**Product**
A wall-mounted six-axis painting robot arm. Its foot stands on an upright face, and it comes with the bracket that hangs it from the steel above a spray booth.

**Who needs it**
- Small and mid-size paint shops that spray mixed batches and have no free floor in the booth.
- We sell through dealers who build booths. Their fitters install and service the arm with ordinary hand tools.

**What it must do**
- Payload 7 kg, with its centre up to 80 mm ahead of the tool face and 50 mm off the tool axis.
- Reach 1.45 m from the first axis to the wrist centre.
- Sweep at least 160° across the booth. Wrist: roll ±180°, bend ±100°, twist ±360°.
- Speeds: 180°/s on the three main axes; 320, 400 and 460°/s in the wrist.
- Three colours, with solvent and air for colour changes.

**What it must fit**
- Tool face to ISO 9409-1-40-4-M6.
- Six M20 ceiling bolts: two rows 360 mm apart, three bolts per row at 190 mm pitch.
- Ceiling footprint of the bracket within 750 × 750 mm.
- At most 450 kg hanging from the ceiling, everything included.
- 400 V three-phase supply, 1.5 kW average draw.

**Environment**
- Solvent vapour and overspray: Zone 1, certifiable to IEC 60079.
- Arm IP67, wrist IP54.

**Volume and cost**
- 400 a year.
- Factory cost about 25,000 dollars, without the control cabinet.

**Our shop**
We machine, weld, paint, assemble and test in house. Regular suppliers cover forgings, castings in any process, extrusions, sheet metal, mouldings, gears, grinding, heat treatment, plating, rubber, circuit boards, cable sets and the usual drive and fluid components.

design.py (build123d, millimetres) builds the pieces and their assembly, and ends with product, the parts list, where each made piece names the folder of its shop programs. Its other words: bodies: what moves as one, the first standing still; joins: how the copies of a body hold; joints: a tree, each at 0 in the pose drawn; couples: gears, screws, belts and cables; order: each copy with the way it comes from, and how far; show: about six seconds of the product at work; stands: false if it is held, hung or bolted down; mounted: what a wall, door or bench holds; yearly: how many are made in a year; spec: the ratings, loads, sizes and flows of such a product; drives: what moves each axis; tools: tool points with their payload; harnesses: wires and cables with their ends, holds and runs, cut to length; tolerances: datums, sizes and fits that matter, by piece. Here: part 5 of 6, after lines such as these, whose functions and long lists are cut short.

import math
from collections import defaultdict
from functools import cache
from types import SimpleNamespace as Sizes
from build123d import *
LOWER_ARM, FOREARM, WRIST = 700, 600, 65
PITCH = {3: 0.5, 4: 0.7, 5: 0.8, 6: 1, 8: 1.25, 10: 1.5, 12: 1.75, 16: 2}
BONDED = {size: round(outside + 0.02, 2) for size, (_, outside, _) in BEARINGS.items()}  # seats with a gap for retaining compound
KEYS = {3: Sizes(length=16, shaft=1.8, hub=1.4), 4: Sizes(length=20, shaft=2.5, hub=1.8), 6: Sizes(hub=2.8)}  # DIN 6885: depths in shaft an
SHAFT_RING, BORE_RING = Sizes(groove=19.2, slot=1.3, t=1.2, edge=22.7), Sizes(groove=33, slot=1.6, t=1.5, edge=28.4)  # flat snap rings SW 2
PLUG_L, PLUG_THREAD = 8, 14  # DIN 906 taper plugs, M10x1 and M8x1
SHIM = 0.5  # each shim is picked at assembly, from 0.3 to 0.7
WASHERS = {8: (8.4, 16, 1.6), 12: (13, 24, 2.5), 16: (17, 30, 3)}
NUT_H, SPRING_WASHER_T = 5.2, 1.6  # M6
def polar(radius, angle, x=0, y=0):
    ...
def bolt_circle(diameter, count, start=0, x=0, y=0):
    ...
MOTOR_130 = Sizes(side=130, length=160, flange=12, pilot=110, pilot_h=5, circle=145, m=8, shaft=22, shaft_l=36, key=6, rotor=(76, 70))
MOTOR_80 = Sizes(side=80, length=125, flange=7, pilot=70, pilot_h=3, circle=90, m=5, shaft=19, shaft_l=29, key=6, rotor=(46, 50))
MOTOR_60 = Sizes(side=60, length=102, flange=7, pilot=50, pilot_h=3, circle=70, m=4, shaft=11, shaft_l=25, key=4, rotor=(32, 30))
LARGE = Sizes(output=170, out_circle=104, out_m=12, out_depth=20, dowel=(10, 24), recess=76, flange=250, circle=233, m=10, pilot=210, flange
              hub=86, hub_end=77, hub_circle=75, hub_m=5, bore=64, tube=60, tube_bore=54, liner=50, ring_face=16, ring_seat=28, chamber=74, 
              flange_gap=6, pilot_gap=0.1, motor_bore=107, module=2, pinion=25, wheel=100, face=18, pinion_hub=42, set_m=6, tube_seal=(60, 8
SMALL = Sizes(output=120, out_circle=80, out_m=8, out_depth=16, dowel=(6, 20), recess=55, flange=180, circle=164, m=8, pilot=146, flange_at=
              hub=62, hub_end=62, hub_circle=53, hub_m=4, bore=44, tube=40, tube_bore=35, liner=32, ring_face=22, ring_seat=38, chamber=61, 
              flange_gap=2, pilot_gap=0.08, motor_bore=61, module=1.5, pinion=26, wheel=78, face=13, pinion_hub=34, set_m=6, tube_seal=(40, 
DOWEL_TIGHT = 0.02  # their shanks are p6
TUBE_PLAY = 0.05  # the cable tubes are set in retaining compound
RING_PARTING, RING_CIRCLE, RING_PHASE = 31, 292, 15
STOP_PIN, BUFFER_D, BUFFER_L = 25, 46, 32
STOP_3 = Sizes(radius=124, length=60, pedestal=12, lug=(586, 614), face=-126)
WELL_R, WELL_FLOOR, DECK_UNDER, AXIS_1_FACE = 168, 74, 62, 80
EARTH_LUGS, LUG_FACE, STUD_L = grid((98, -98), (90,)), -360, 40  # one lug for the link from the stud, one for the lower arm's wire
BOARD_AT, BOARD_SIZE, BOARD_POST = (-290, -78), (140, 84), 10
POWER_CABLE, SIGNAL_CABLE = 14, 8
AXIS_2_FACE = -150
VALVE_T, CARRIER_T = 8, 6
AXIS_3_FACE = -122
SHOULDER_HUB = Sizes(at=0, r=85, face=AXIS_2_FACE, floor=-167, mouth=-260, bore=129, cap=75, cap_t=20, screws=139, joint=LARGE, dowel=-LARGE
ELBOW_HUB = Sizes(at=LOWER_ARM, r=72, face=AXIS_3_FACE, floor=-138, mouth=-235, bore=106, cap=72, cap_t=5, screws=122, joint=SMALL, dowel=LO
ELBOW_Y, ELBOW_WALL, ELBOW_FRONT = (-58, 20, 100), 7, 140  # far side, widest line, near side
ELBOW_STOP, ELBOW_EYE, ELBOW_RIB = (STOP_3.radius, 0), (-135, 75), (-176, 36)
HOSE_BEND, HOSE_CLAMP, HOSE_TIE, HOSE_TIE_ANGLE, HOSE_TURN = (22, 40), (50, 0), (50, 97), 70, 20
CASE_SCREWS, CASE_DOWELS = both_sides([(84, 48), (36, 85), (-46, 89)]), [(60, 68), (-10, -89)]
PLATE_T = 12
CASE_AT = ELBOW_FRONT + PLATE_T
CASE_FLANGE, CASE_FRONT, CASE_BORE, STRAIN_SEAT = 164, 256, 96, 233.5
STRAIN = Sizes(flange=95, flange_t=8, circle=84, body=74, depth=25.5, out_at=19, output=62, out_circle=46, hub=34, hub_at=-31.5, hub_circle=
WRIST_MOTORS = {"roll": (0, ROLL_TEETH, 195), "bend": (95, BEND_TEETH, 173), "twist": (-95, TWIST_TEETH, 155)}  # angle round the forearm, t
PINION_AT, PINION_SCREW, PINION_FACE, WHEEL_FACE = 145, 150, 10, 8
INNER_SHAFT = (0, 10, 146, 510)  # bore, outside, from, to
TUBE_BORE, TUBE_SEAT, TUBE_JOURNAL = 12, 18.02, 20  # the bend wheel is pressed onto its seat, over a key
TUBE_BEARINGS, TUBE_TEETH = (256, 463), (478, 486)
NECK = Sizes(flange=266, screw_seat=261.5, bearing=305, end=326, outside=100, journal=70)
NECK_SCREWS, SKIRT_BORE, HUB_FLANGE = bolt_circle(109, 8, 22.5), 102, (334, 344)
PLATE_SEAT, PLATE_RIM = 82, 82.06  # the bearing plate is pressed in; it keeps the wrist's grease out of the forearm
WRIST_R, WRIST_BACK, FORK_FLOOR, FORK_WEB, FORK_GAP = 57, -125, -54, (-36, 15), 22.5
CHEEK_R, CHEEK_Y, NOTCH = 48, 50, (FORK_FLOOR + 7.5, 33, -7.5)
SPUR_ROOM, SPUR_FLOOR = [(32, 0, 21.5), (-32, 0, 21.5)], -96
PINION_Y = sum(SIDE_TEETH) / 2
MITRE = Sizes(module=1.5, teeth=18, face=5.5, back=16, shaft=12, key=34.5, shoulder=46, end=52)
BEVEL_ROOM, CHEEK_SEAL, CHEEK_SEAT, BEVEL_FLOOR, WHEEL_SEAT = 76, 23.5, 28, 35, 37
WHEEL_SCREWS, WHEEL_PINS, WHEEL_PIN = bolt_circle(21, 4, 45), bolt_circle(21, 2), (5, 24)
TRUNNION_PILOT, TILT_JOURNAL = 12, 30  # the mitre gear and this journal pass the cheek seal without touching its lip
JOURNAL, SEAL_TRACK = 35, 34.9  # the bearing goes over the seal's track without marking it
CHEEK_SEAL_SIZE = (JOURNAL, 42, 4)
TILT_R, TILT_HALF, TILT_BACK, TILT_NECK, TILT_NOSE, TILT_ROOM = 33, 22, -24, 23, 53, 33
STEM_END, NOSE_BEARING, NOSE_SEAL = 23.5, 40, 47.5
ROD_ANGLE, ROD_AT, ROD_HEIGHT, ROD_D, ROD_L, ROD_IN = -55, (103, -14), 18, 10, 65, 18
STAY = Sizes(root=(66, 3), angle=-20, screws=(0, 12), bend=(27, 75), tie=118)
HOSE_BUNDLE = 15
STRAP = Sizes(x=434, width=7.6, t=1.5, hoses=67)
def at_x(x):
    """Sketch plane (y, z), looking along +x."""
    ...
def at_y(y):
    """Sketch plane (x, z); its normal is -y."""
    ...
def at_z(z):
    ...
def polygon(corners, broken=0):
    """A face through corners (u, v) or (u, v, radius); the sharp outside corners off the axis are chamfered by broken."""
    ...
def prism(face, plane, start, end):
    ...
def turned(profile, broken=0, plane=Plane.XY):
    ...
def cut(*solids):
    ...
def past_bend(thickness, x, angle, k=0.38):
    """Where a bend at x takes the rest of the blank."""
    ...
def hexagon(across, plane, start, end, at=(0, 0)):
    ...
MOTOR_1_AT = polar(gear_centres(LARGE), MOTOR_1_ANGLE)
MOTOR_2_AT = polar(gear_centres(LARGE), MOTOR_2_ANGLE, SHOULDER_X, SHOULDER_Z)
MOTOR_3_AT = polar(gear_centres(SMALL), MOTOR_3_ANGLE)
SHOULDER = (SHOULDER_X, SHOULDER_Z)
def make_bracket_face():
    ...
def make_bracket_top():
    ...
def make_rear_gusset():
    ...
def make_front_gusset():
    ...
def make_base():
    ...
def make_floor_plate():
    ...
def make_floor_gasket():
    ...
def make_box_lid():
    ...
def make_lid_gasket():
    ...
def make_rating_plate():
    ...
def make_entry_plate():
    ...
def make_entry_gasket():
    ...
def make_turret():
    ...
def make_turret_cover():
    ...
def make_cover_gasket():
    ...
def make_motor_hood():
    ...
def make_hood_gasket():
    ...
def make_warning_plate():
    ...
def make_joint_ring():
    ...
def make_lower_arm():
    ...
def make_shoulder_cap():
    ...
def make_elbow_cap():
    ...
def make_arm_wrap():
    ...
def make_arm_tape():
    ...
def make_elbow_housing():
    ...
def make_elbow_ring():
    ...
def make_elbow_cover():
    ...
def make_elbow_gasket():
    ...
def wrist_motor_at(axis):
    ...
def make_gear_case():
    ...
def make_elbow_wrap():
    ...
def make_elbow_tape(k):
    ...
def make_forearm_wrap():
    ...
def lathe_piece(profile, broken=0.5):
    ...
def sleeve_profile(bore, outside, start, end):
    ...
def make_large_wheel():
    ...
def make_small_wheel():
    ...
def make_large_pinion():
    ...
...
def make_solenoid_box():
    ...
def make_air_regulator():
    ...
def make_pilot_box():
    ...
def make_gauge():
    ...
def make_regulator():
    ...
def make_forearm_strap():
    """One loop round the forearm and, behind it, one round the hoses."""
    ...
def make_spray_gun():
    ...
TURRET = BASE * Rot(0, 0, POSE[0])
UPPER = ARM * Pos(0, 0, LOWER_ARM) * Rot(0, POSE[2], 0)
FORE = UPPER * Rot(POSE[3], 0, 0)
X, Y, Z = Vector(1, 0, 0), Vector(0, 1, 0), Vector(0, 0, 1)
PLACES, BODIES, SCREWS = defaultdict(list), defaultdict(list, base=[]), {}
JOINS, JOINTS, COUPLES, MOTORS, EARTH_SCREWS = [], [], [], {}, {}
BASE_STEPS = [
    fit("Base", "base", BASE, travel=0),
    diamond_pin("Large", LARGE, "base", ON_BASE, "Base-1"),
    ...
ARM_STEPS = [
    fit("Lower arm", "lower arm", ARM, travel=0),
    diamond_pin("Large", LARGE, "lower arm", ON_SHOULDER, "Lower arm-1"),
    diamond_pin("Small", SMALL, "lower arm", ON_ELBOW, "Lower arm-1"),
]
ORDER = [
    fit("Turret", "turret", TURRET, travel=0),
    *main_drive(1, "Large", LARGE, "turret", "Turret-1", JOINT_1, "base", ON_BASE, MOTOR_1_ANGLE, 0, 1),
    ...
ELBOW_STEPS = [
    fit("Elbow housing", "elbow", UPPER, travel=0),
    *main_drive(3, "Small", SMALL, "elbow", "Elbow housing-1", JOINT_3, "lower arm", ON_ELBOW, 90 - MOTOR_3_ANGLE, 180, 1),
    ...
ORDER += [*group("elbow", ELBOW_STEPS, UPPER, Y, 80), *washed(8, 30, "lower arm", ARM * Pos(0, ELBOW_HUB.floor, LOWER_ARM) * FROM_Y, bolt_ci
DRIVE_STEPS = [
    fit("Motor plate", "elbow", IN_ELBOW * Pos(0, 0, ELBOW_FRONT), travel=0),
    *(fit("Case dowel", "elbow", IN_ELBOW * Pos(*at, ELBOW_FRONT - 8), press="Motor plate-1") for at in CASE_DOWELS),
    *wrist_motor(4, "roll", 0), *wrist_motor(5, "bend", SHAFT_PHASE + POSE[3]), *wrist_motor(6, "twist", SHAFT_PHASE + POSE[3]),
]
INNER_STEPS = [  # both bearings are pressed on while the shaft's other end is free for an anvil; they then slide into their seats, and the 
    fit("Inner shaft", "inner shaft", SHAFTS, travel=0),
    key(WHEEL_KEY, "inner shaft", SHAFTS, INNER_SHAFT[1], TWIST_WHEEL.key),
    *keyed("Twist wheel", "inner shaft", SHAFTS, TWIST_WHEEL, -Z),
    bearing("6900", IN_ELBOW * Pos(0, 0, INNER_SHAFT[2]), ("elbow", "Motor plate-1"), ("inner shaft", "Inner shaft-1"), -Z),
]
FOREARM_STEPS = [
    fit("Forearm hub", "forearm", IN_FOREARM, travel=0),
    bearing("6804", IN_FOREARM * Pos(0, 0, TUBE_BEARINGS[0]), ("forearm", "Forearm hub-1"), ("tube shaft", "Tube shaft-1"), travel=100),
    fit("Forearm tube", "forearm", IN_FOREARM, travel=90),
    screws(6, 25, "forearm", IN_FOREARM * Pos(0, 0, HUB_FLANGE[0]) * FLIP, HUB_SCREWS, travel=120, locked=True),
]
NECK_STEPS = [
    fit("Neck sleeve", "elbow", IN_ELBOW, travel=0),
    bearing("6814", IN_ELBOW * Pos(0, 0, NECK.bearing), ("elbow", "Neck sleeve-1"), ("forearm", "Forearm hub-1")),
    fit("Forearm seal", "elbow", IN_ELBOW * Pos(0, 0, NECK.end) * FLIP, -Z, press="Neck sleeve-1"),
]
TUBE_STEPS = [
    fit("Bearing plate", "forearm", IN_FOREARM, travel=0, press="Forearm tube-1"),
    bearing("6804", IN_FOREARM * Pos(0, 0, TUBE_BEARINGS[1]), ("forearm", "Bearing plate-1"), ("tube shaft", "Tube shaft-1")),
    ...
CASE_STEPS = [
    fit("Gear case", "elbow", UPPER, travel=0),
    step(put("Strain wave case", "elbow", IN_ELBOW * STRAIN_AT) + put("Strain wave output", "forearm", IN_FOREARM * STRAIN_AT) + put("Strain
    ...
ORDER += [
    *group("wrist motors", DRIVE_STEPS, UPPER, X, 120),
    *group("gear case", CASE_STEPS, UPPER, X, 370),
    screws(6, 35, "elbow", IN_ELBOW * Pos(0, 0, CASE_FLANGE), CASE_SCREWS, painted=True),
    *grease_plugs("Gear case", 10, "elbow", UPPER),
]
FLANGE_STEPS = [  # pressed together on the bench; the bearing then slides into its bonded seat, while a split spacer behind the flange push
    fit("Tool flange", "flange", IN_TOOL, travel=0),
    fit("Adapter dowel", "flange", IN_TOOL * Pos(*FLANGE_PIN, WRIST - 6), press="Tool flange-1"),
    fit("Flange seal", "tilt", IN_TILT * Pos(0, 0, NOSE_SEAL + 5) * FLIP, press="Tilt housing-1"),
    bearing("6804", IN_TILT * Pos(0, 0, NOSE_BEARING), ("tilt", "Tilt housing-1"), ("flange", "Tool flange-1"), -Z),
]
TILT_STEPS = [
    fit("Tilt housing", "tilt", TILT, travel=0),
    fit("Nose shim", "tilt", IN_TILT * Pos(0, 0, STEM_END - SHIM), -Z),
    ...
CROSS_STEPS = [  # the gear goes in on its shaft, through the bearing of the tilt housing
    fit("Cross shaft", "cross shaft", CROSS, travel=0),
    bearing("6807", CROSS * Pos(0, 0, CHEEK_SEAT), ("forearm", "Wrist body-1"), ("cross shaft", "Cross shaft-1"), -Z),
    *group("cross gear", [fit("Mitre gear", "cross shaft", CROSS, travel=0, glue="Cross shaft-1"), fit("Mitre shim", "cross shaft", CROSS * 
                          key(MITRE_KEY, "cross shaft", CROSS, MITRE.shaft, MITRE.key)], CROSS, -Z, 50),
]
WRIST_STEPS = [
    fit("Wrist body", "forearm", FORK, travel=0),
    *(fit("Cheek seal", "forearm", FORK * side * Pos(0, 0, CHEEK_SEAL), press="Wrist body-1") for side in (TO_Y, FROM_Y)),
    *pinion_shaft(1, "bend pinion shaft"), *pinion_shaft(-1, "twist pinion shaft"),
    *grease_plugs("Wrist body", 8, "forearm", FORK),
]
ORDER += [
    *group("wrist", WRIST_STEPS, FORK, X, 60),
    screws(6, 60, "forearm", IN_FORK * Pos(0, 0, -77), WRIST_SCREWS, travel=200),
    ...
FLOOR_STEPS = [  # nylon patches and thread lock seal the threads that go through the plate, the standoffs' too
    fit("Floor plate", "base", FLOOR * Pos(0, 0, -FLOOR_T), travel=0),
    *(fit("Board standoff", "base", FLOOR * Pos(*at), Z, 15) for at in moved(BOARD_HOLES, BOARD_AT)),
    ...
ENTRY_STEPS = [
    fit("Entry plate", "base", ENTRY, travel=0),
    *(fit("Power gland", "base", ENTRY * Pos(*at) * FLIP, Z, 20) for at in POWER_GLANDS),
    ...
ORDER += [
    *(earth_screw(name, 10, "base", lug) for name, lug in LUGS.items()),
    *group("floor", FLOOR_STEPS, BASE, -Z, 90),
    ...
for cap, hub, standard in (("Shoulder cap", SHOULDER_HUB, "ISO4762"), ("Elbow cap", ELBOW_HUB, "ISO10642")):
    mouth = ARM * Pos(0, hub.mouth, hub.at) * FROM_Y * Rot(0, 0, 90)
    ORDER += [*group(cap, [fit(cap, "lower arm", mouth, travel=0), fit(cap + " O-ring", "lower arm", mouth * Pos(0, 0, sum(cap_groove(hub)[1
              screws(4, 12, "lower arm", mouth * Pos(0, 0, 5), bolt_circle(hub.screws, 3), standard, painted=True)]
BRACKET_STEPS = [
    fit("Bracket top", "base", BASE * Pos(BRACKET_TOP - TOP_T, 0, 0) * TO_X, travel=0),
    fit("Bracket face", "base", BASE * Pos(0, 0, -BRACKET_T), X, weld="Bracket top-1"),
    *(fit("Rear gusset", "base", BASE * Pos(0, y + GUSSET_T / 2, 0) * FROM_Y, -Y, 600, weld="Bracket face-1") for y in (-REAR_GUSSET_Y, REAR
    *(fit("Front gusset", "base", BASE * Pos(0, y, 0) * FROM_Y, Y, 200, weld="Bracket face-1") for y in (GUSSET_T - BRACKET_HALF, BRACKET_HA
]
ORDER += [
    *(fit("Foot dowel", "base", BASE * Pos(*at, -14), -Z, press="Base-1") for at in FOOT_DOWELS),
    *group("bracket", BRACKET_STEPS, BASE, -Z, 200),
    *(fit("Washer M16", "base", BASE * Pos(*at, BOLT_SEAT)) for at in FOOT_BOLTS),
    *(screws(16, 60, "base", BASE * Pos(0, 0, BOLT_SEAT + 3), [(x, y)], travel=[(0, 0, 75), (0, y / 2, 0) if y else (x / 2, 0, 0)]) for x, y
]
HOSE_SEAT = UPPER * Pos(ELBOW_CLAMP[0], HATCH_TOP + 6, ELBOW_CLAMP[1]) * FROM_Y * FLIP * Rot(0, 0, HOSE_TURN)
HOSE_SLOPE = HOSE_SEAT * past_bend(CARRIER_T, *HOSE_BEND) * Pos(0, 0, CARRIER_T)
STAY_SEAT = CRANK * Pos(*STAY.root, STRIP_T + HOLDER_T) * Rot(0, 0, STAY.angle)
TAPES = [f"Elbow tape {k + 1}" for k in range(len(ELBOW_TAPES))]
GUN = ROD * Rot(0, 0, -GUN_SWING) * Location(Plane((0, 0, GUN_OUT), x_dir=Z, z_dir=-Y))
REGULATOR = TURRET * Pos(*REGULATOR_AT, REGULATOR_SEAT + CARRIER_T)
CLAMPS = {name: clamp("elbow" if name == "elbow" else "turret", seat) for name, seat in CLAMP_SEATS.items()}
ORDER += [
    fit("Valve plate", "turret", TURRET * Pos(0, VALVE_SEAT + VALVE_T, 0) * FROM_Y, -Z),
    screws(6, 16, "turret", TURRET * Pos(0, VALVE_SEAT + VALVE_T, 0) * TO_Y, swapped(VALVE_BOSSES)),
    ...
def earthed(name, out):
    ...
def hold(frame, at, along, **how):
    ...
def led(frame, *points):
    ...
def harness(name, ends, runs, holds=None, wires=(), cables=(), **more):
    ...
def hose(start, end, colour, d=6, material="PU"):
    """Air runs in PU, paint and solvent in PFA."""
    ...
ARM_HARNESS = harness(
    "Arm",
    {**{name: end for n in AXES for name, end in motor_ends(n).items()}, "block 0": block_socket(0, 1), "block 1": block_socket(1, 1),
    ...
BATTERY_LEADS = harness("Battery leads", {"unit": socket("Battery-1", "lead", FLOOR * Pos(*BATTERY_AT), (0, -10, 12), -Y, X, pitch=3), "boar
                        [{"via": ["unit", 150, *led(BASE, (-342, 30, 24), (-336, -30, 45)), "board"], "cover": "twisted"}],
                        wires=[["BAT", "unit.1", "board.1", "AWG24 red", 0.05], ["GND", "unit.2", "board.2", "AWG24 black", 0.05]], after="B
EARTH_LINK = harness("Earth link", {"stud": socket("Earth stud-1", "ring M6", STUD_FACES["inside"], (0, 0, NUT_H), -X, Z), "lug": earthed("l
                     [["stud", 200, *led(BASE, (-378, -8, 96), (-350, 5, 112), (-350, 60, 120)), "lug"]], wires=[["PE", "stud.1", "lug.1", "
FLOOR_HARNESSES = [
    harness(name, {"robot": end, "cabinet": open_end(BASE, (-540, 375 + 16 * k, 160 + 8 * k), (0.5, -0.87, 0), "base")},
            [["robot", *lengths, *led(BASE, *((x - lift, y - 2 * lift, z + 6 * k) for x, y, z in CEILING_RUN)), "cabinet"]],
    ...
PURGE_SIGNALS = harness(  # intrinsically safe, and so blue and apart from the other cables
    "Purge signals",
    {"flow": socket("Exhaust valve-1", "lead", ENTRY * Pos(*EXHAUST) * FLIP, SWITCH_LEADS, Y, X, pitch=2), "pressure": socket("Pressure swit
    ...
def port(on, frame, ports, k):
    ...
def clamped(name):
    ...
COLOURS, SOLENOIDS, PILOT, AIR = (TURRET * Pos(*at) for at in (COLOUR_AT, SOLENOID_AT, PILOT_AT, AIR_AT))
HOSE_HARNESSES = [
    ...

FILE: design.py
    # One loop serves axes 2 and 3, one axis 4, and one axes 5 and 6; each is as long as their whole ranges need, and the slack lies behind the arm
    # The hoses are bare at the wrist, and wearing parts: with axes 5 and 6 both far out, the last loop bends on about 18 mm radius and twists 265 degrees; one long enough for that twist would hang in the wet paint
    harness("Gun hoses", {"paint": port("Paint regulator-1", REGULATOR, REGULATOR_PORTS, 1), **{f"air {k}": port("Solenoid box-1", SOLENOIDS, SOLENOID_PORTS, k) for k in (1, 2)},
                          **{f"gun {k}": port("Spray gun-1", GUN, GUN_PORTS, k) for k in range(3)}, "turret earth": earthed("pilot plate", X), "gun earth": earthed("gun", -X)},
            [["paint", 205, *led(TURRET, (50, 75, 678)), "loop"], *([f"air {k}", 275 + 15 * k, *led(TURRET, (70, 140 + 25 * k, 545), (25, 135 + 15 * k, 650)), "loop"] for k in (1, 2)),
             {"via": ["loop", 1680, *led(TURRET, (-170, 150, 640), (-250, 305, 570), (-130, 520, 530), (170, 590, 595), (390, 515, 705), (510, 415, 815), (565, 285, 950)), "elbow"], "cover": "conduit 32"},
             ["elbow", 150, *led(HOSE_SEAT, (-10, 8, 24), (-12, 42, 18), (20, 66, 20)), "tie"],
             {"via": ["tie", 750, *led(UPPER, (-5, 175, -215), (130, 150, -240), (300, 80, -105)), "forearm"], "cover": "ties"},
             {"via": ["forearm", 800, *led(FORE, (500, 110, 0), (545, 300, 10), (640, 380, 50), (690, 255, 70)), "stay"], "cover": "ties"},
             *(["stay", length, f"gun {k}"] for k, length in enumerate((78, 98, 106))),
             ["turret earth", 95, "loop"], ["stay", 122, "gun earth"]],
            {"loop": clamped("loop"), "elbow": clamped("elbow"), "tie": hold(HOSE_SLOPE, (*HOSE_TIE, HOSE_BUNDLE / 2), (*polar(1, HOSE_TIE_ANGLE), 0), tie="Hose bracket-1"),
             "forearm": hold(FORE, (STRAP.x, STRAP.hoses, 0), X, by="Forearm strap-1"),
             "stay": hold(STAY_SEAT * past_bend(CARRIER_T, *STAY.bend), (STAY.tie, 0, CARRIER_T + HOSE_BUNDLE / 2), X, tie="Hose stay-1")},
            [["PE", "turret earth.1", "gun earth.1", "1.5 mm2 flex green-yellow", 0]],
            cables=[hose("paint", "gun 0", "orange", 6, "PFA"), hose("air 1", "gun 1", "black"), hose("air 2", "gun 2", "orange", 8)]),
]
HARNESSES = [ARM_HARNESS, BATTERY_LEADS, EARTH_LINK, *FLOOR_HARNESSES, PURGE_SIGNALS, *HOSE_HARNESSES]

# ================================================================ pieces
ORANGE, WHITE = "#f26a1b paint", "#e4e8e2 paint"
STEEL, ALLOY, CAST, BAR, SHEET, RUBBER = "mild steel S235", "alloy steel 42CrMo4", "aluminium A356", "aluminium 6061-T6", "aluminium 5052-H32", "rubber NBR"
MADE = [
    (STEEL, WHITE, ["Bracket top", "Bracket face", "Rear gusset", "Front gusset"]),
    ("cast iron", ORANGE, ["Base"]),
    (STEEL, ORANGE, ["Floor plate", "Box lid", "Entry plate", "Tilt lid"]),
    (CAST, ORANGE, ["Turret", "Joint ring", "Turret cover", "Motor hood", "Lower arm", "Elbow housing", "Elbow ring", "Elbow cover", "Gear case"]),
    (BAR, ORANGE, ["Shoulder cap", "Elbow cap", "Motor plate", "Neck sleeve", "Forearm tube", "Wrist body", "Wrist cover"]),
    ("steel C45", ORANGE, ["Tilt housing", "Stop plate"]),
    (ALLOY, "bright steel", ["Large wheel", "Small wheel", "Large pinion", "Small pinion", "Roll pinion", "Bend pinion", "Twist pinion", "Roll wheel", "Bend wheel", "Twist wheel",
                             "Shaft gear", "Side wheel", "Inner shaft", "Tube shaft", "Trunnion", "Cross shaft"]),
    ("steel C45", "bright steel", ["Large cable tube", "Small cable tube", "Pinion spacer"]),
    ("steel DC01", "bright steel", ["Wheel shim"]),
    ("acetal (POM)", "white plastic", ["Large liner", "Small liner"]),
    (STEEL, "zinc steel", ["Tie post", "Tie arm", "Tie bar", "Tie hook", "Pilot plate", "Hose bracket", "Hose stay"]),
    (ALLOY, "nickel", ["Tool flange"]),
    (BAR, "grey anodised aluminium", ["Forearm hub"]),
    (BAR, "aluminium", ["Gun adapter", "Gun holder", "Valve plate", "Bearing plate"]),
    (SHEET, "aluminium", ["Gun bracket", "Regulator plate", "Rating plate"]),
    ("brass C260", "brass", ["Warning plate"]),
    (RUBBER, "black rubber", ["Floor gasket", "Lid gasket", "Entry gasket", "Cover gasket", "Hood gasket", "Elbow gasket"]),
    ("TPU", "#c9a13a plastic", ["Stop buffer"]),
    ("TPU", "#e8641c plastic", ["Turret buffer", "Shoulder buffer"]),
    ("FR4", "green plastic", ["Measurement board"]),
]


def bought(name, finish, material, grams=None, *threads, **more):
    return {"bought": name, "finish": finish, "material": material, **({"grams": grams} if grams else {}), **({"threads": sum(threads, [])} if threads else {}), **more}

def threads(d, start, end, points=((0, 0),), male=False, pitch=None, plane=at_z):
    return [{"male": male, "d": d, "pitch": pitch or PITCH[d], "from": list(plane(start).from_local_coords(at)), "to": list(plane(end).from_local_coords(at))} for at in points]


def reducer_pieces(size, j, name, grams):
    return {f"{size} reducer case": bought(name, "grey steel", "alloy steel", grams[0]),
            f"{size} reducer output": bought(name, "bright steel", "alloy steel", grams[1], threads(j.out_m, 0, j.out_depth, bolt_circle(j.out_circle, 8, 22.5))),
            f"{size} reducer input": bought(name, "bright steel", "alloy steel", grams[2], threads(j.hub_m, j.hub_end, j.hub_end - 10, bolt_circle(j.hub_circle, 6)))}


def motor_pieces(size, name, grams):
    return {f"{size} motor": bought(name, "black paint", "aluminium", 0.75 * grams), f"{size} motor rotor": bought(name, "bright steel", "steel", 0.25 * grams)}


SEALS = {"Large joint seal": LARGE.seal, "Small joint seal": SMALL.seal, "Large tube seal": LARGE.tube_seal, "Small tube seal": SMALL.tube_seal, "Forearm seal": (NECK.journal, 90, 10),
         "Cheek seal": CHEEK_SEAL_SIZE, "Flange seal": (22, 35, 5)}
O_RINGS = {"Large O-ring": (LARGE.o_ring, 2.5), "Small O-ring": (SMALL.o_ring, 2.5), "Shoulder cap O-ring": (125.5, 2), "Elbow cap O-ring": (102.5, 2), "Wrist O-ring": (73.5, 1.5)}
PINS = {"Foot dowel": (10, 28), "Case dowel": (6, 28), "Adapter dowel": (6, 12), "Gun rod": (ROD_D, ROD_L), "Elbow pin": (STOP_PIN, STOP_3.length)}
SHIMS = {"Pinion shim": (19, 26), "Cover shim": (16, 22), "Nose shim": (20, 28), "Stem shim": (12, 18), "Mitre shim": (15, 21)}
THIN_BEARINGS = {"6806": "sealed thin section bearing 61806-2RS, 30 x 42 x 7, radial, two FKM contact seals, 2.9 kN", "6807": "thin section bearing 61807, 35 x 47 x 7, radial, 3.2 kN",
                 "6814": "shielded thin section bearing 61814-2Z, 70 x 90 x 10, radial, greased for life, 12.7 kN"}
STRAIN_NAME = "strain wave gearbox with through bore and cross roller output bearing, 50 to 1, 25 N m"
PIECES = {
    **{name: {"folder": name.lower().replace(" ", "_"), "material": material, "finish": finish} for material, finish, names in MADE for name in names},
    **{name: {"bought": f"{standard} M{m}x{length}", "finish": ORANGE if "painted" in name else "zinc steel"} for name, (standard, m, length) in SCREWS.items()},  # heads are painted in place
    **{name: {"bought": f"ISO2338 {d}x{length}"} for name, (d, length) in PINS.items()},
    **{f"{size} dowel": bought("diamond locating pin {} x {}, hardened and ground".format(*j.dowel), "bright steel", "tool steel") for size, j in (("Large", LARGE), ("Small", SMALL))},
    **{name: {"bought": f"ORING {bore}x{cord}"} for name, (bore, cord) in O_RINGS.items()},
    **{name: bought("rotary shaft seal {} x {} x {}, type A, FKM".format(*size), "black rubber", "rubber FKM") for name, size in SEALS.items()},
    **{f"Bearing {size} {ring}": {"bought": f"BEARING {size}"} for size in ("6000", "6900", "6902", "6804") for ring in ("outer", "inner")},
    **{f"Bearing {size} {ring}": bought(name, "bright steel", "bearing steel") for size, name in THIN_BEARINGS.items() for ring in ("outer", "inner")},
    "Bearing 6806 seal": bought(THIN_BEARINGS["6806"], "black rubber", "rubber FKM"),
    "Shaft snap ring": bought("flat snap ring for shafts SW 20 x 1.2, groove 19.2 x 1.3", "blackened steel", "spring steel", flexible=True),
    "Bore snap ring": bought("flat snap ring for bores SB 32 x 1.5, groove 33 x 1.6", "blackened steel", "spring steel", flexible=True),
    **{name: bought(f"shim ring {bore} x {outside} x {SHIM}, steel, DIN 988", "bright steel", "steel") for name, (bore, outside) in SHIMS.items()},
    **{f"Key {w}": bought(f"parallel key DIN6885 A {w} x {w} x {KEYS[w].length}, steel C45", "bright steel", "steel C45") for w in (WHEEL_KEY, MITRE_KEY)},
    **{f"Washer M{m}": {"bought": f"ISO7089 M{m}"} for m in WASHERS},
    **{f"Grease plug M{m}": bought(f"taper screw plug DIN906 M{m}x1, steel, hexagon socket {m // 2}", ORANGE, "steel", None, threads(m, 0, -PLUG_L, male=True, pitch=1)) for m in (8, 10)},
    **reducer_pieces("Large", LARGE, "hollow cycloidal reducer 250 mm with angular contact main bearings, 36.75 to 1, 980 N m, tilting moment 2450 N m", (9300, 7000, 740)),
    **reducer_pieces("Small", SMALL, "hollow cycloidal reducer 180 mm with angular contact main bearings, 36.57 to 1, 265 N m, tilting moment 980 N m", (2450, 3500, 250)),
    **motor_pieces("Large", "AC servo motor 130 mm, 7.2 N m, 4500 rpm, 400 V 5 A, with resolver, PTC thermistor and spring brake 24 V 12 N m", 8200),
    **motor_pieces("Small", "AC servo motor 80 mm, 750 W, 2.4 N m, 4500 rpm, 400 V 2.2 A, with resolver, PTC thermistor and spring brake 24 V 3.2 N m", 3200),
    **motor_pieces("Wrist", "AC servo motor 60 mm, 200 W, 0.64 N m, 6000 rpm, 400 V 0.9 A, with resolver, PTC thermistor and spring brake 24 V 1.3 N m", 1300),
    "Strain wave case": bought(STRAIN_NAME, "grey steel", "alloy steel", 938),
    "Strain wave output": bought(STRAIN_NAME, "bright steel", "bearing steel", 276, threads(4, STRAIN.out_at, STRAIN.out_at - 7, bolt_circle(STRAIN.out_circle, 8))),
    "Strain wave input": bought(STRAIN_NAME, "bright steel", "alloy steel", 120, threads(3, STRAIN.hub_at, STRAIN.hub_at + 4.8, bolt_circle(STRAIN.hub_circle, 6))),
    "Bevel wheel": bought("bevel gear module 1, 72 teeth, case-hardened and lapped", "bright steel", "case-hardened steel"),
    "Bevel pinion": bought("bevel pinion shaft module 1, 12 teeth, case-hardened and lapped", "bright steel", "case-hardened steel"),
    "Mitre gear": bought("mitre pinion shaft module 1.5, 18 teeth, keyed shank 12, case-hardened and lapped", "bright steel", "case-hardened steel", None, threads(6, MITRE.end, MITRE.end - 11)),
    "Wheel pin": bought("slotted spring pin ISO 8752 5 x 24, heavy duty, 17.54 kN", "blackened steel", "spring steel"),
    "Gear washer": bought("thick washer DIN 7349 M6, 6.4 x 17 x 3", "zinc steel", "steel"),
    "Earth stud": {"bought": f"ROD M6x{STUD_L}"},
    "Earth nut": {"bought": "ISO4032 M6"},
    "Spring washer": bought("spring lock washer M6, DIN 127 B, 6.1 x 11.8 x 1.6", "zinc steel", "zinc steel"),
    "Power gland": bought("Ex EMC cable gland M25x1.5, with screen contact", "nickel", "brass", None, threads(25, 0, -8, male=True, pitch=1.5)),
    "Signal gland": bought("Ex EMC cable gland M16x1.5, with screen contact", "nickel", "brass", None, threads(16, 0, -8, male=True, pitch=1.5)),
    "Purge inlet": bought("bulkhead push-in fitting M16x1.5, tube 12 to tube 6", "nickel", "brass", None, threads(16, 0, -8, male=True, pitch=1.5)),
    "Exhaust valve": bought("purge exhaust and relief valve M16x1.5, 20 mbar, with flow switch 60 l/min, Ex ia, with leads", "brass", "brass", None, threads(16, 0, -8, male=True, pitch=1.5)),
    "Purge nozzle": bought("push-in air diffuser M6, tube 6", "nickel", "brass", None, threads(6, 0, -5, male=True)),
    "Pressure switch": bought("diaphragm pressure switch 0.5 mbar over ambient, Ex ia, M10x1, with leads", "nickel", "brass", 70, threads(10, 0, -7, male=True, pitch=1)),
    "Connector block": bought("feed-through connector block, two Mini-Fit 2x10, 600 V 9 A", "black plastic", "PA6", 90),
    "Battery": bought("lithium backup battery pack 7.2 V 1.2 Ah, encapsulated with fuse, Ex ia, with leads", "blue plastic", "ABS", 35),
    "Board standoff": bought("hexagon standoff M3x10, male and female", "brass", "brass", None, threads(3, 0, -4, male=True), threads(3, BOARD_POST, 2.5)),
    "Clamp half": bought("hose clamp body DIN 3015-1 group 5 for 42 mm, half shell", "#2a2c33 plastic", "PP"),
    "Clamp cover": bought("cover plate DIN 3015-1 group 5", "blackened steel", "steel"),
    "Colour valves": bought("colour change valve block: three colours, solvent, blow-out air and dump, 6 bar", "stainless steel", "stainless steel", 1350),
    "Solenoid box": bought("box of eight intrinsically safe solenoid valves: seven for trigger and colour change air, one with its own inlet for atomising air, 24 V 0.5 W each, 6 bar, M12 socket", "#8d9296 paint", "aluminium", 1100),
    "Air regulator": bought("electro-pneumatic pressure regulator, 0.2 to 5 bar, 500 l/min, 4 to 20 mA, Ex ia, M12 socket", "#8d9296 paint", "aluminium", 450),
    "Pilot box": bought("pilot air regulator box, 0 to 6 bar", "#a3aaa8 paint", "aluminium", 850, threads(10, 122, 112, pitch=1, plane=at_y)),
    "Pressure gauge": bought("back entry pressure gauge 76 mm, 10 bar, M10x1", "#2a2c33 plastic", "steel", 160, threads(10, 0, -8, male=True, pitch=1)),
    "Paint regulator": bought("air-piloted paint pressure regulator, 6 bar", "stainless steel", "stainless steel", 220),
    "Spray gun": bought("automatic air spray gun, nozzle 1.2, with fan needle and earth thread", "#55534d paint", "stainless steel", 450, threads(6, GUN_SIDE, 5, plane=at_y),
                        threads(4, -GUN_SIDE, 7 - GUN_SIDE, [GUN_EARTH], plane=at_y)),
    "Forearm strap": bought("double-loop cable tie 7.6 x 450", "#d8c4b4 plastic", "PA6", flexible=True),
    "Arm wrap": bought("self-adhesive PVC masking film, wound round the arm", "#e3cfcf plastic", "PVC", 120, flexible=True),
    "Elbow wrap": bought("self-adhesive PVC masking film, draped over the elbow", "#ecdada plastic", "PVC", 150, flexible=True),
    "Forearm wrap": bought("clear self-adhesive PVC masking film, wound round the forearm", "clear", "PVC", flexible=True),
    **{tape: bought("PVC adhesive tape, cut from the roll", "white plastic", "PVC", flexible=True) for tape in ("Arm tape", *TAPES)},
}


def make_pin(diameter, length):
    return lathe_piece(sleeve_profile(0, diameter, 0, length), diameter / 10)


def make_diamond_pin(d, length):
    """The head bears on two lands only: it clocks the link and leaves the centring to the spigot."""
    with BuildPart() as pin:
        add(turned([(0, 0), (0.4 * d, 0), (d / 2 - 0.015, 0.2 * d), (d / 2 - 0.015, length / 2), ((d + DOWEL_TIGHT) / 2, length / 2 + 0.5), ((d + DOWEL_TIGHT) / 2, length - 0.1 * d), (0.4 * d, length), (0, length)]))
        for side in (1, -1):
            cut(prism(polygon([(side * u * d, v * d) for u, v in ((0.4, 0), (0.1, -0.6), (0.6, -0.6), (0.6, 0.6), (0.1, 0.6))]), at_z, 0, length / 2))
    return pin.part


def make_earth_nut():
    return solid_of((hexagon(10, at_z, 0, NUT_H) & turned(sleeve_profile(6, 11.6, 0, NUT_H), 0.6)).solid())


def make_grease_plug(m):
    return solid_of(turned(sleeve_profile(0, m, -PLUG_L, 0), 0.4), less=[hexagon(m / 2, at_z, -4, 1)])


def copies(name, piece):
    return [place * piece for place in PLACES[name]]


if __name__ == "__main__":
    assembly = Compound(children=[
        *copies("Bracket top", make_bracket_top()),  # Bracket top
        *copies("Bracket face", make_bracket_face()),  # Bracket face
        *copies("Rear gusset", make_rear_gusset()),  # Rear gusset
        *copies("Front gusset", make_front_gusset()),  # Front gusset
        *copies("Base", make_base()),  # Base
        *copies("Floor plate", make_floor_plate()),  # Floor plate
        *copies("Box lid", make_box_lid()),  # Box lid
        *copies("Entry plate", make_entry_plate()),  # Entry plate
        *copies("Tilt lid", make_tilt_lid()),  # Tilt lid
        *copies("Turret", make_turret()),  # Turret
        *copies("Joint ring", make_joint_ring()),  # Joint ring
        *copies("Turret cover", make_turret_cover()),  # Turret cover
        *copies("Motor hood", make_motor_hood()),  # Motor hood
        *copies("Lower arm", make_lower_arm()),  # Lower arm
        *copies("Elbow housing", make_elbow_housing()),  # Elbow housing
        *copies("Elbow ring", make_elbow_ring()),  # Elbow ring
        *copies("Elbow cover", make_elbow_cover()),  # Elbow cover
        *copies("Gear case", make_gear_case()),  # Gear case
        *copies("Shoulder cap", make_shoulder_cap()),  # Shoulder cap
        *copies("Elbow cap", make_elbow_cap()),  # Elbow cap
        *copies("Motor plate", make_motor_plate()),  # Motor plate
        *copies("Neck sleeve", make_neck_sleeve()),  # Neck sleeve
        *copies("Forearm hub", make_forearm_hub()),  # Forearm hub
        *copies("Forearm tube", make_forearm_tube()),  # Forearm tube
        *copies("Wrist body", make_wrist_body()),  # Wrist body
        *copies("Wrist cover", make_wrist_cover()),  # Wrist cover
        *copies("Tilt housing", make_tilt_housing()),  # Tilt housing
        *copies("Stop plate", make_stop_plate()),  # Stop plate
        *copies("Large wheel", make_large_wheel()),  # Large wheel
        *copies("Small wheel", make_small_wheel()),  # Small wheel
        *copies("Large pinion", make_large_pinion()),  # Large pinion
        *copies("Small pinion", make_small_pinion()),  # Small pinion
        *copies("Roll pinion", make_roll_pinion()),  # Roll pinion
        *copies("Bend pinion", make_bend_pinion()),  # Bend pinion
        *copies("Twist pinion", make_twist_pinion()),  # Twist pinion
        *copies("Roll wheel", make_roll_wheel()),  # Roll wheel
        *copies("Bend wheel", make_bend_wheel()),  # Bend wheel
        *copies("Twist wheel", make_twist_wheel()),  # Twist wheel
        *copies("Shaft gear", make_shaft_gear()),  # Shaft gear
        *copies("Side wheel", make_side_wheel()),  # Side wheel
        *copies("Inner shaft", make_inner_shaft()),  # Inner shaft
        *copies("Tube shaft", make_tube_shaft()),  # Tube shaft
        *copies("Trunnion", make_trunnion()),  # Trunnion
        *copies("Cross shaft", make_cross_shaft()),  # Cross shaft
        *copies("Large cable tube", make_large_cable_tube()),  # Large cable tube
        *copies("Small cable tube", make_small_cable_tube()),  # Small cable tube
        *copies("Pinion spacer", make_pinion_spacer()),  # Pinion spacer
        *copies("Wheel shim", make_wheel_shim()),  # Wheel shim
        *copies("Large liner", make_large_liner()),  # Large liner
        *copies("Small liner", make_small_liner()),  # Small liner
        *copies("Tie post", make_tie_post()),  # Tie post
        *copies("Tie arm", make_tie_arm()),  # Tie arm
        *copies("Tie bar", make_tie_bar()),  # Tie bar
        *copies("Tie hook", make_tie_hook()),  # Tie hook
        *copies("Pilot plate", make_pilot_plate()),  # Pilot plate
        *copies("Hose bracket", make_hose_bracket()),  # Hose bracket
        *copies("Hose stay", make_hose_stay()),  # Hose stay
        *copies("Tool flange", make_tool_flange()),  # Tool flange
        *copies("Gun adapter", make_gun_adapter()),  # Gun adapter
        *copies("Gun holder", make_gun_holder()),  # Gun holder
        *copies("Valve plate", make_valve_plate()),  # Valve plate
        *copies("Bearing plate", make_bearing_plate()),  # Bearing plate
        *copies("Gun bracket", make_gun_bracket()),  # Gun bracket
        *copies("Regulator plate", make_regulator_plate()),  # Regulator plate
        *copies("Rating plate", make_rating_plate()),  # Rating plate
        *copies("Warning plate", make_warning_plate()),  # Warning plate
        *copies("Floor gasket", make_floor_gasket()),  # Floor gasket
        *copies("Lid gasket", make_lid_gasket()),  # Lid gasket
        *copies("Entry gasket", make_entry_gasket()),  # Entry gasket
        *copies("Cover gasket", make_cover_gasket()),  # Cover gasket
        *copies("Hood gasket", make_hood_gasket()),  # Hood gasket
        *copies("Elbow gasket", make_elbow_gasket()),  # Elbow gasket
        *copies("Stop buffer", make_stop_buffer()),  # Stop buffer
        *copies("Turret buffer", make_turret_buffer()),  # Turret buffer
        *copies("Shoulder buffer", make_shoulder_buffer()),  # Shoulder buffer
        *copies("Measurement board", make_measurement_board()),  # Measurement board
        *copies("Button screw M6x12 painted", make_screw("ISO7380", 6, 12)),  # Button screw M6x12 painted
        *copies("Cap screw M5x16 thread lock", make_screw("ISO4762", 5, 16)),  # Cap screw M5x16 thread lock
        *copies("Cap screw M10x35", make_screw("ISO4762", 10, 35)),  # Cap screw M10x35
        *copies("Set screw M6x8 thread lock", make_screw("ISO4026", 6, 8)),  # Set screw M6x8 thread lock
        *copies("Cap screw M8x25", make_screw("ISO4762", 8, 25)),  # Cap screw M8x25
        *copies("Cap screw M12x35 painted", make_screw("ISO4762", 12, 35)),  # Cap screw M12x35 painted
        *copies("Cap screw M12x55 painted", make_screw("ISO4762", 12, 55)),  # Cap screw M12x55 painted
        *copies("Button screw M6x8 thread lock", make_screw("ISO7380", 6, 8)),  # Button screw M6x8 thread lock
        *copies("Cap screw M12x35", make_screw("ISO4762", 12, 35)),  # Cap screw M12x35
        *copies("Button screw M6x10 thread lock", make_screw("ISO7380", 6, 10)),  # Button screw M6x10 thread lock
        *copies("Cap screw M6x10", make_screw("ISO4762", 6, 10)),  # Cap screw M6x10
        *copies("Cap screw M4x16 thread lock", make_screw("ISO4762", 4, 16)),  # Cap screw M4x16 thread lock
        *copies("Set screw M6x6 thread lock", make_screw("ISO4026", 6, 6)),  # Set screw M6x6 thread lock
        *copies("Cap screw M5x16", make_screw("ISO4762", 5, 16)),  # Cap screw M5x16
        *copies("Cap screw M8x30 painted", make_screw("ISO4762", 8, 30)),  # Cap screw M8x30 painted
        *copies("Cap screw M8x30", make_screw("ISO4762", 8, 30)),  # Cap screw M8x30
        *copies("Set screw M4x5 thread lock", make_screw("ISO4026", 4, 5)),  # Set screw M4x5 thread lock
        *copies("Cap screw M6x25 thread lock", make_screw("ISO4762", 6, 25)),  # Cap screw M6x25 thread lock
        *copies("Cap screw M3x16", make_screw("ISO4762", 3, 16)),  # Cap screw M3x16
        *copies("Cap screw M3x10 thread lock", make_screw("ISO4762", 3, 10)),  # Cap screw M3x10 thread lock
        *copies("Cap screw M6x35 painted", make_screw("ISO4762", 6, 35)),  # Cap screw M6x35 painted
        *copies("Button screw M6x12 thread lock", make_screw("ISO7380", 6, 12)),  # Button screw M6x12 thread lock
        *copies("Cap screw M3x8", make_screw("ISO4762", 3, 8)),  # Cap screw M3x8
        *copies("Set screw M4x8 thread lock", make_screw("ISO4026", 4, 8)),  # Set screw M4x8 thread lock
        *copies("Cap screw M6x60", make_screw("ISO4762", 6, 60)),  # Cap screw M6x60
        *copies("Cap screw M4x25 thread lock", make_screw("ISO4762", 4, 25)),  # Cap screw M4x25 thread lock
        *copies("Cap screw M4x12 thread lock", make_screw("ISO4762", 4, 12)),  # Cap screw M4x12 thread lock
        *copies("Sunk screw M3x12 painted", make_screw("ISO10642", 3, 12)),  # Sunk screw M3x12 painted
        *copies("Cap screw M4x8 nylon patch", make_screw("ISO4762", 4, 8)),  # Cap screw M4x8 nylon patch
        *copies("Button screw M6x16", make_screw("ISO7380", 6, 16)),  # Button screw M6x16
        *copies("Button screw M6x16 painted", make_screw("ISO7380", 6, 16)),  # Button screw M6x16 painted
        *copies("Cap screw M6x20 painted", make_screw("ISO4762", 6, 20)),  # Cap screw M6x20 painted
        *copies("Cap screw M4x12 painted", make_screw("ISO4762", 4, 12)),  # Cap screw M4x12 painted
        *copies("Sunk screw M4x12 painted", make_screw("ISO10642", 4, 12)),  # Sunk screw M4x12 painted
        *copies("Cap screw M16x60", make_screw("ISO4762", 16, 60)),  # Cap screw M16x60
        *copies("Cap screw M6x65 thread lock", make_screw("ISO4762", 6, 65)),  # Cap screw M6x65 thread lock
        *copies("Cap screw M6x16", make_screw("ISO4762", 6, 16)),  # Cap screw M6x16
        *copies("Cap screw M6x35", make_screw("ISO4762", 6, 35)),  # Cap screw M6x35
        *copies("Cap screw M6x12 thread lock", make_screw("ISO4762", 6, 12)),  # Cap screw M6x12 thread lock
        *copies("Cap screw M6x8", make_screw("ISO4762", 6, 8)),  # Cap screw M6x8
        *copies("Cap screw M6x20", make_screw("ISO4762", 6, 20)),  # Cap screw M6x20
        *copies("Cap screw M4x14", make_screw("ISO4762", 4, 14)),  # Cap screw M4x14
        *copies("Cap screw M6x14 thread lock", make_screw("ISO4762", 6, 14)),  # Cap screw M6x14 thread lock
        *copies("Cap screw M4x6", make_screw("ISO4762", 4, 6)),  # Cap screw M4x6
        *copies("Cap screw M4x10 thread lock", make_screw("ISO4762", 4, 10)),  # Cap screw M4x10 thread lock
        *copies("Button screw M6x16 thread lock", make_screw("ISO7380", 6, 16)),  # Button screw M6x16 thread lock
        *copies("Foot dowel", make_pin(*PINS["Foot dowel"])),  # Foot dowel
        *copies("Case dowel", make_pin(*PINS["Case dowel"])),  # Case dowel
        *copies("Adapter dowel", make_pin(*PINS["Adapter dowel"])),  # Adapter dowel
        *copies("Gun rod", make_pin(*PINS["Gun rod"])),  # Gun rod
        *copies("Elbow pin", make_pin(*PINS["Elbow pin"])),  # Elbow pin
        *copies("Large dowel", make_diamond_pin(*LARGE.dowel)),  # Large dowel
        *copies("Small dowel", make_diamond_pin(*SMALL.dowel)),  # Small dowel
        *copies("Large O-ring", make_o_ring(*O_RINGS["Large O-ring"])),  # Large O-ring
        *copies("Small O-ring", make_o_ring(*O_RINGS["Small O-ring"])),  # Small O-ring
        *copies("Shoulder cap O-ring", make_o_ring(*O_RINGS["Shoulder cap O-ring"])),  # Shoulder cap O-ring
        *copies("Elbow cap O-ring", make_o_ring(*O_RINGS["Elbow cap O-ring"])),  # Elbow cap O-ring
        *copies("Wrist O-ring", make_o_ring(*O_RINGS["Wrist O-ring"])),  # Wrist O-ring
        *copies("Large joint seal", make_seal(*SEALS["Large joint seal"])),  # Large joint seal
        *copies("Small joint seal", make_seal(*SEALS["Small joint seal"])),  # Small joint seal
        *copies("Large tube seal", make_seal(*SEALS["Large tube seal"])),  # Large tube seal
        *copies("Small tube seal", make_seal(*SEALS["Small tube seal"])),  # Small tube seal
        *copies("Forearm seal", make_seal(*SEALS["Forearm seal"])),  # Forearm seal
        *copies("Cheek seal", make_seal(*SEALS["Cheek seal"])),  # Cheek seal
        *copies("Flange seal", make_seal(*SEALS["Flange seal"])),  # Flange seal
        *copies("Bearing 6000 outer", make_outer_ring("6000")),  # Bearing 6000 outer
        *copies("Bearing 6000 inner", make_inner_ring("6000")),  # Bearing 6000 inner
        *copies("Bearing 6900 outer", make_outer_ring("6900")),  # Bearing 6900 outer
        *copies("Bearing 6900 inner", make_inner_ring("6900")),  # Bearing 6900 inner
        *copies("Bearing 6902 outer", make_outer_ring("6902")),  # Bearing 6902 outer
        *copies("Bearing 6902 inner", make_inner_ring("6902")),  # Bearing 6902 inner
        *copies("Bearing 6804 outer", make_outer_ring("6804")),  # Bearing 6804 outer
        *copies("Bearing 6804 inner", make_inner_ring("6804")),  # Bearing 6804 inner
        *copies("Bearing 6806 outer", make_sealed_outer_ring()),  # Bearing 6806 outer
        *copies("Bearing 6806 inner", make_inner_ring("6806")),  # Bearing 6806 inner
        *copies("Bearing 6806 seal", make_bearing_seal()),  # Bearing 6806 seal
        *copies("Bearing 6807 outer", make_outer_ring("6807")),  # Bearing 6807 outer
        *copies("Bearing 6807 inner", make_inner_ring("6807")),  # Bearing 6807 inner
        *copies("Bearing 6814 outer", make_outer_ring("6814")),  # Bearing 6814 outer
        *copies("Bearing 6814 inner", make_inner_ring("6814")),  # Bearing 6814 inner
        *copies("Shaft snap ring", make_snap_ring(SHAFT_RING)),  # Shaft snap ring
        *copies("Bore snap ring", make_snap_ring(BORE_RING)),  # Bore snap ring
        *copies("Pinion shim", make_washer(*SHIMS["Pinion shim"], SHIM)),  # Pinion shim
        *copies("Cover shim", make_washer(*SHIMS["Cover shim"], SHIM)),  # Cover shim
        *copies("Nose shim", make_washer(*SHIMS["Nose shim"], SHIM)),  # Nose shim
        *copies("Stem shim", make_washer(*SHIMS["Stem shim"], SHIM)),  # Stem shim
        *copies("Mitre shim", make_washer(*SHIMS["Mitre shim"], SHIM)),  # Mitre shim
        *copies("Key 3", make_key(3)),  # Key 3
        *copies("Key 4", make_key(4)),  # Key 4
        *copies("Washer M8", make_washer(*WASHERS[8])),  # Washer M8
        *copies("Washer M12", make_washer(*WASHERS[12])),  # Washer M12
        *copies("Washer M16", make_washer(*WASHERS[16])),  # Washer M16
        *copies("Grease plug M8", make_grease_plug(8)),  # Grease plug M8
        *copies("Grease plug M10", make_grease_plug(10)),  # Grease plug M10
        *copies("Large reducer case", make_reducer_case(LARGE)),  # Large reducer case
        *copies("Large reducer output", make_reducer_output(LARGE)),  # Large reducer output
        *copies("Large reducer input", make_reducer_input(LARGE)),  # Large reducer input
        *copies("Small reducer case", make_reducer_case(SMALL)),  # Small reducer case
        *copies("Small reducer output", make_reducer_output(SMALL)),  # Small reducer output
        *copies("Small reducer input", make_reducer_input(SMALL)),  # Small reducer input
        *copies("Large motor", make_motor(MOTOR_130)),  # Large motor
        *copies("Large motor rotor", make_rotor(MOTOR_130)),  # Large motor rotor
        *copies("Small motor", make_motor(MOTOR_80)),  # Small motor
        *copies("Small motor rotor", make_rotor(MOTOR_80)),  # Small motor rotor
        *copies("Wrist motor", make_motor(MOTOR_60)),  # Wrist motor
        *copies("Wrist motor rotor", make_rotor(MOTOR_60)),  # Wrist motor rotor
        *copies("Strain wave case", make_strain_wave_case()),  # Strain wave case
        *copies("Strain wave output", make_strain_wave_output()),  # Strain wave output
        *copies("Strain wave input", make_strain_wave_input()),  # Strain wave input
        *copies("Bevel wheel", make_bevel_wheel()),  # Bevel wheel
        *copies("Bevel pinion", make_bevel_pinion()),  # Bevel pinion
        *copies("Mitre gear", make_mitre_gear()),  # Mitre gear
        *copies("Wheel pin", make_spring_pin(*WHEEL_PIN)),  # Wheel pin
        *copies("Gear washer", make_washer(6.4, 17, 3)),  # Gear washer
        *copies("Earth nut", make_earth_nut()),  # Earth nut
        *copies("Earth stud", lathe_piece(sleeve_profile(0, 6, -STUD_L, 0))),  # Earth stud
        *copies("Spring washer", make_spring_washer()),  # Spring washer
        *copies("Power gland", make_gland(25, POWER_CABLE)),  # Power gland
        *copies("Signal gland", make_gland(16, SIGNAL_CABLE)),  # Signal gland
        *copies("Purge inlet", make_gland(16, 4)),  # Purge inlet
        *copies("Exhaust valve", make_exhaust_valve()),  # Exhaust valve
        *copies("Purge nozzle", make_purge_nozzle()),  # Purge nozzle
        *copies("Pressure switch", make_pressure_switch()),  # Pressure switch
        *copies("Connector block", make_connector_block()),  # Connector block
        *copies("Battery", make_battery()),  # Battery
        *copies("Board standoff", make_standoff()),  # Board standoff
        *copies("Clamp half", make_clamp_half()),  # Clamp half
        *copies("Clamp cover", make_clamp_cover()),  # Clamp cover
        *copies("Colour valves", make_colour_valves()),  # Colour valves
        *copies("Solenoid box", make_solenoid_box()),  # Solenoid box
        *copies("Air regulator", make_air_regulator()),  # Air regulator
        *copies("Pilot box", make_pilot_box()),  # Pilot box
        *copies("Pressure gauge", make_gauge()),  # Pressure gauge
        *copies("Paint regulator", make_regulator()),  # Paint regulator
        *copies("Spray gun", make_spray_gun()),  # Spray gun
        *copies("Forearm strap", make_forearm_strap()),  # Forearm strap
        *copies("Arm wrap", make_arm_wrap()),  # Arm wrap
        *copies("Elbow wrap", make_elbow_wrap()),  # Elbow wrap
        *copies("Forearm wrap", make_forearm_wrap()),  # Forearm wrap
        *copies("Arm tape", make_arm_tape()),  # Arm tape
        *copies("Elbow tape 1", make_elbow_tape(1)),  # Elbow tape 1
        *copies("Elbow tape 2", make_elbow_tape(2)),  # Elbow tape 2
        *copies("Elbow tape 3", make_elbow_tape(3)),  # Elbow tape 3
        *copies("Elbow tape 4", make_elbow_tape(4)),  # Elbow tape 4

        *copies("Elbow tape 5", make_elbow_tape(5)),  # Elbow tape 5
    ])


def drive(n, rated, peak, speed, **more):
    return {"joint": f"axis {n}", "by": MOTORS[n][0], "rated": rated, "peak": peak, "speed": speed, "brake": True, **more}


def held(*features, datums=()):
    return {"general": "ISO 2768-mK", **({"datums": [list(at) for at in datums]} if datums else {}), "features": list(features)}


def sized(diameter, at, size="H7", **more):
    """A round face, by a point on its axis."""
    return {"at": list(at), "d": diameter, "size": size, **more}


def turned_fit(diameter, height, size="H7", **more):
    return sized(diameter, (0, 0, height), size, **more)


def dowel_holes(plane):
    return [{"at": list(plane.from_local_coords(at)), "size": "H7", "position": 0.03} for at in CASE_DOWELS]


def drive_bores(j, plane, face, centre, motor_at, size, position):
    """The pilots of reducer and motor, which set the centres of the pinion's mesh, and the tube seal's bore."""
    return [sized(j.pilot + j.pilot_gap, plane(face + j.seat + 5).from_local_coords(centre), "JS9", position=position),
            sized(j.motor.pilot, plane(face + j.motor_at - 2).from_local_coords(motor_at), size, position=position),
            sized(j.tube_seal[1], plane(face + j.motor_at - 6).from_local_coords(centre), "H8", position=0.1)]


def spigot(j, *at):
    return sized(j.recess - 0.04, at, "js8")


def bearing_seat(size, at, **more):
    return sized(BONDED[size], at, "JS7", **more)


def journal(diameter, height, size="js6"):
    return {"at": [-diameter / 2, 0, height], "size": size}


def hub_datums(w):
    """A wheel is measured from its hub's end and its bore; the keyway is tried with a go and no-go key."""
    bore, end = w.profile[0]
    return [(-bore - 1, 0, end), (-bore, 0, w.start + 4)]


def seal_track(diameter, height):
    return turned_fit(diameter, height, "h8", ra=0.4)


TIGHT = [0, 0.011]  # up to k5's upper limit, and never loose in a bearing's bore
TOLERANCES = {
    "Base": held(spigot(LARGE, 0, 0, AXIS_1_FACE + 2)),
    "Lower arm": held(*(spigot(hub.joint, 0, hub.face + 2, hub.at) for hub in (SHOULDER_HUB, ELBOW_HUB))),
    "Turret": held(*drive_bores(LARGE, at_z, AXIS_1_FACE, (0, 0), MOTOR_1_AT, "H8", 0.1), *drive_bores(LARGE, at_y, AXIS_2_FACE, SHOULDER, MOTOR_2_AT, "H8", 0.1),
                   datums=[(-RING_CIRCLE / 2, 0, AXIS_1_FACE + LARGE.ring_seat), ((LARGE.pilot + LARGE.pilot_gap) / 2, 0, AXIS_1_FACE + LARGE.seat + 5)]),
    "Elbow housing": held(*drive_bores(SMALL, at_y, AXIS_3_FACE, (0, 0), MOTOR_3_AT, "H7", 0.08), dowel_holes(at_x(ELBOW_FRONT - 4))[0]),
    "Joint ring": held(turned_fit(LARGE.seal[1], 10, "H8")),
    "Elbow ring": held(sized(SMALL.seal[1], (0, 10, 0), "H8"), sized(STOP_PIN, at_y(SMALL.ring_face).from_local_coords(ELBOW_STOP))),
    **{f"{size} {piece}": held(*features) for size, j in (("Large", LARGE), ("Small", SMALL)) for piece, *features in (
        ("pinion", turned_fit(j.motor.shaft, j.hub_end + 5)), ("wheel", turned_fit(j.hub + 0.04, j.hub_end - 1, "JS7")), ("liner", turned_fit(j.tube_bore + 0.08, j.seat, "js8")),
        ("cable tube", seal_track(j.tube - TUBE_PLAY, j.motor_at - 9), turned_fit(j.tube_bore, j.seat, "JS9")))},
    "Motor plate": held(bearing_seat("6900", (0, 0, PLATE_T - 3), position=0.03), *dowel_holes(at_z(PLATE_T / 2)),
                        *(sized(MOTOR_60.pilot, (*wrist_motor_at(axis), 2), position=0.03) for axis in WRIST_MOTORS)),
    **{f"{axis.title()} pinion": held(turned_fit(MOTOR_60.shaft, PINION_AT + 12)) for axis in WRIST_MOTORS},
    "Roll wheel": held(turned_fit(STRAIN.hub + 0.04, ROLL_WHEEL.start + 7, "JS7")),
    **{name: held(turned_fit(2 * w.profile[0][0], w.start + 4, "H6"), datums=hub_datums(w))
       for name, w in (("Bend wheel", BEND_WHEEL), ("Twist wheel", TWIST_WHEEL), ("Shaft gear", SHAFT_GEAR), ("Side wheel", SIDE_WHEEL))},
    "Gear case": held(dowel_holes(at_x(CASE_AT + 4))[0], sized(STRAIN.body, (STRAIN_SEAT - 5, 0, 0), position=0.03), sized(CASE_BORE, (CASE_FRONT - 3, 0, 0), position=0.03)),
    "Neck sleeve": held(turned_fit(CASE_BORE - 0.02, CASE_FRONT - 3, "js6"), bearing_seat("6814", (0, 0, NECK.bearing + 5), position=0.03)),
    "Forearm hub": held(turned_fit(STRAIN.output, STRAIN_SEAT + STRAIN.out_at - 1, "JS7"), bearing_seat("6804", (0, 0, TUBE_BEARINGS[0] + 3), position=0.03),
                        turned_fit(NECK.journal, NECK.bearing + 5, "h6", position=0.025, ra=0.4), turned_fit(SKIRT_BORE - 0.04, sum(HUB_FLANGE) / 2, "js7")),
    "Forearm tube": held(turned_fit(SKIRT_BORE, sum(HUB_FLANGE) / 2), turned_fit(PLATE_SEAT, TUBE_BEARINGS[1] + 3, position=0.05)),
    "Bearing plate": held(turned_fit(PLATE_RIM, TUBE_BEARINGS[1] + 3, "js7"), bearing_seat("6804", (0, 0, TUBE_BEARINGS[1] + 3), position=0.02)),
    "Inner shaft": held(journal(INNER_SHAFT[1], INNER_SHAFT[2] + 3)),
    "Tube shaft": held(journal(TUBE_SEAT, BEND_WHEEL.key), journal(TUBE_JOURNAL, TUBE_BEARINGS[0] + 3), journal(TUBE_JOURNAL, TUBE_BEARINGS[1] + 3, TIGHT)),
    "Wrist body": held(sized(PLATE_SEAT - 0.04, (WRIST_BACK - 2, 0, 0), "js7"), bearing_seat("6900", (SPUR_FLOOR + 3, 0, 0), position=0.03),
                       *(feature for side in (1, -1) for feature in (bearing_seat("6807", (0, side * (CHEEK_SEAT + 3), 0)), sized(BEVEL_ROOM, (0, side * (CHEEK_Y - 3), 0)),
                                                                     sized(CHEEK_SEAL_SIZE[1], (0, side * (CHEEK_SEAL + 2), 0), "H8"),
                                                                     bearing_seat("6000", (SPUR_FLOOR + 4, side * PINION_Y, 0), position=0.03)))),
    "Wrist cover": held(turned_fit(BEVEL_ROOM - 0.06, CHEEK_Y - 0.5, "js7"), bearing_seat("6900", (0, 0, MITRE.shoulder + 3), position=0.02)),
    "Tilt housing": held(bearing_seat("6902", (MITRE.back + 4, 0, 0)), bearing_seat("6804", (NOSE_BEARING + 3, 0, 0)), bearing_seat("6806", (0, 3 - TILT_HALF, 0)),
                         sized(SEALS["Flange seal"][1], (NOSE_SEAL + 2, 0, 0), "H8"), sized(TRUNNION_PILOT, (0, TILT_HALF - 2, 0))),
    "Trunnion": held(journal(JOURNAL, CHEEK_SEAT + 3, TIGHT), journal(10, MITRE.shoulder + 3), seal_track(SEAL_TRACK, CHEEK_SEAT - 1.5), turned_fit(TRUNNION_PILOT - 0.02, TILT_HALF - 2, "js7")),
    "Cross shaft": held(journal(JOURNAL, CHEEK_SEAT + 3, TIGHT), journal(TILT_JOURNAL, TILT_HALF - 3), seal_track(SEAL_TRACK, CHEEK_SEAT - 1.5)),
    "Tool flange": held(journal(20, NOSE_BEARING + 3), turned_fit(25, WRIST - 3)),
}


def stroke(seconds, *angles):
    return {"move": {f"axis {n}": angle for n, angle in enumerate(angles, 1)}, "seconds": seconds}
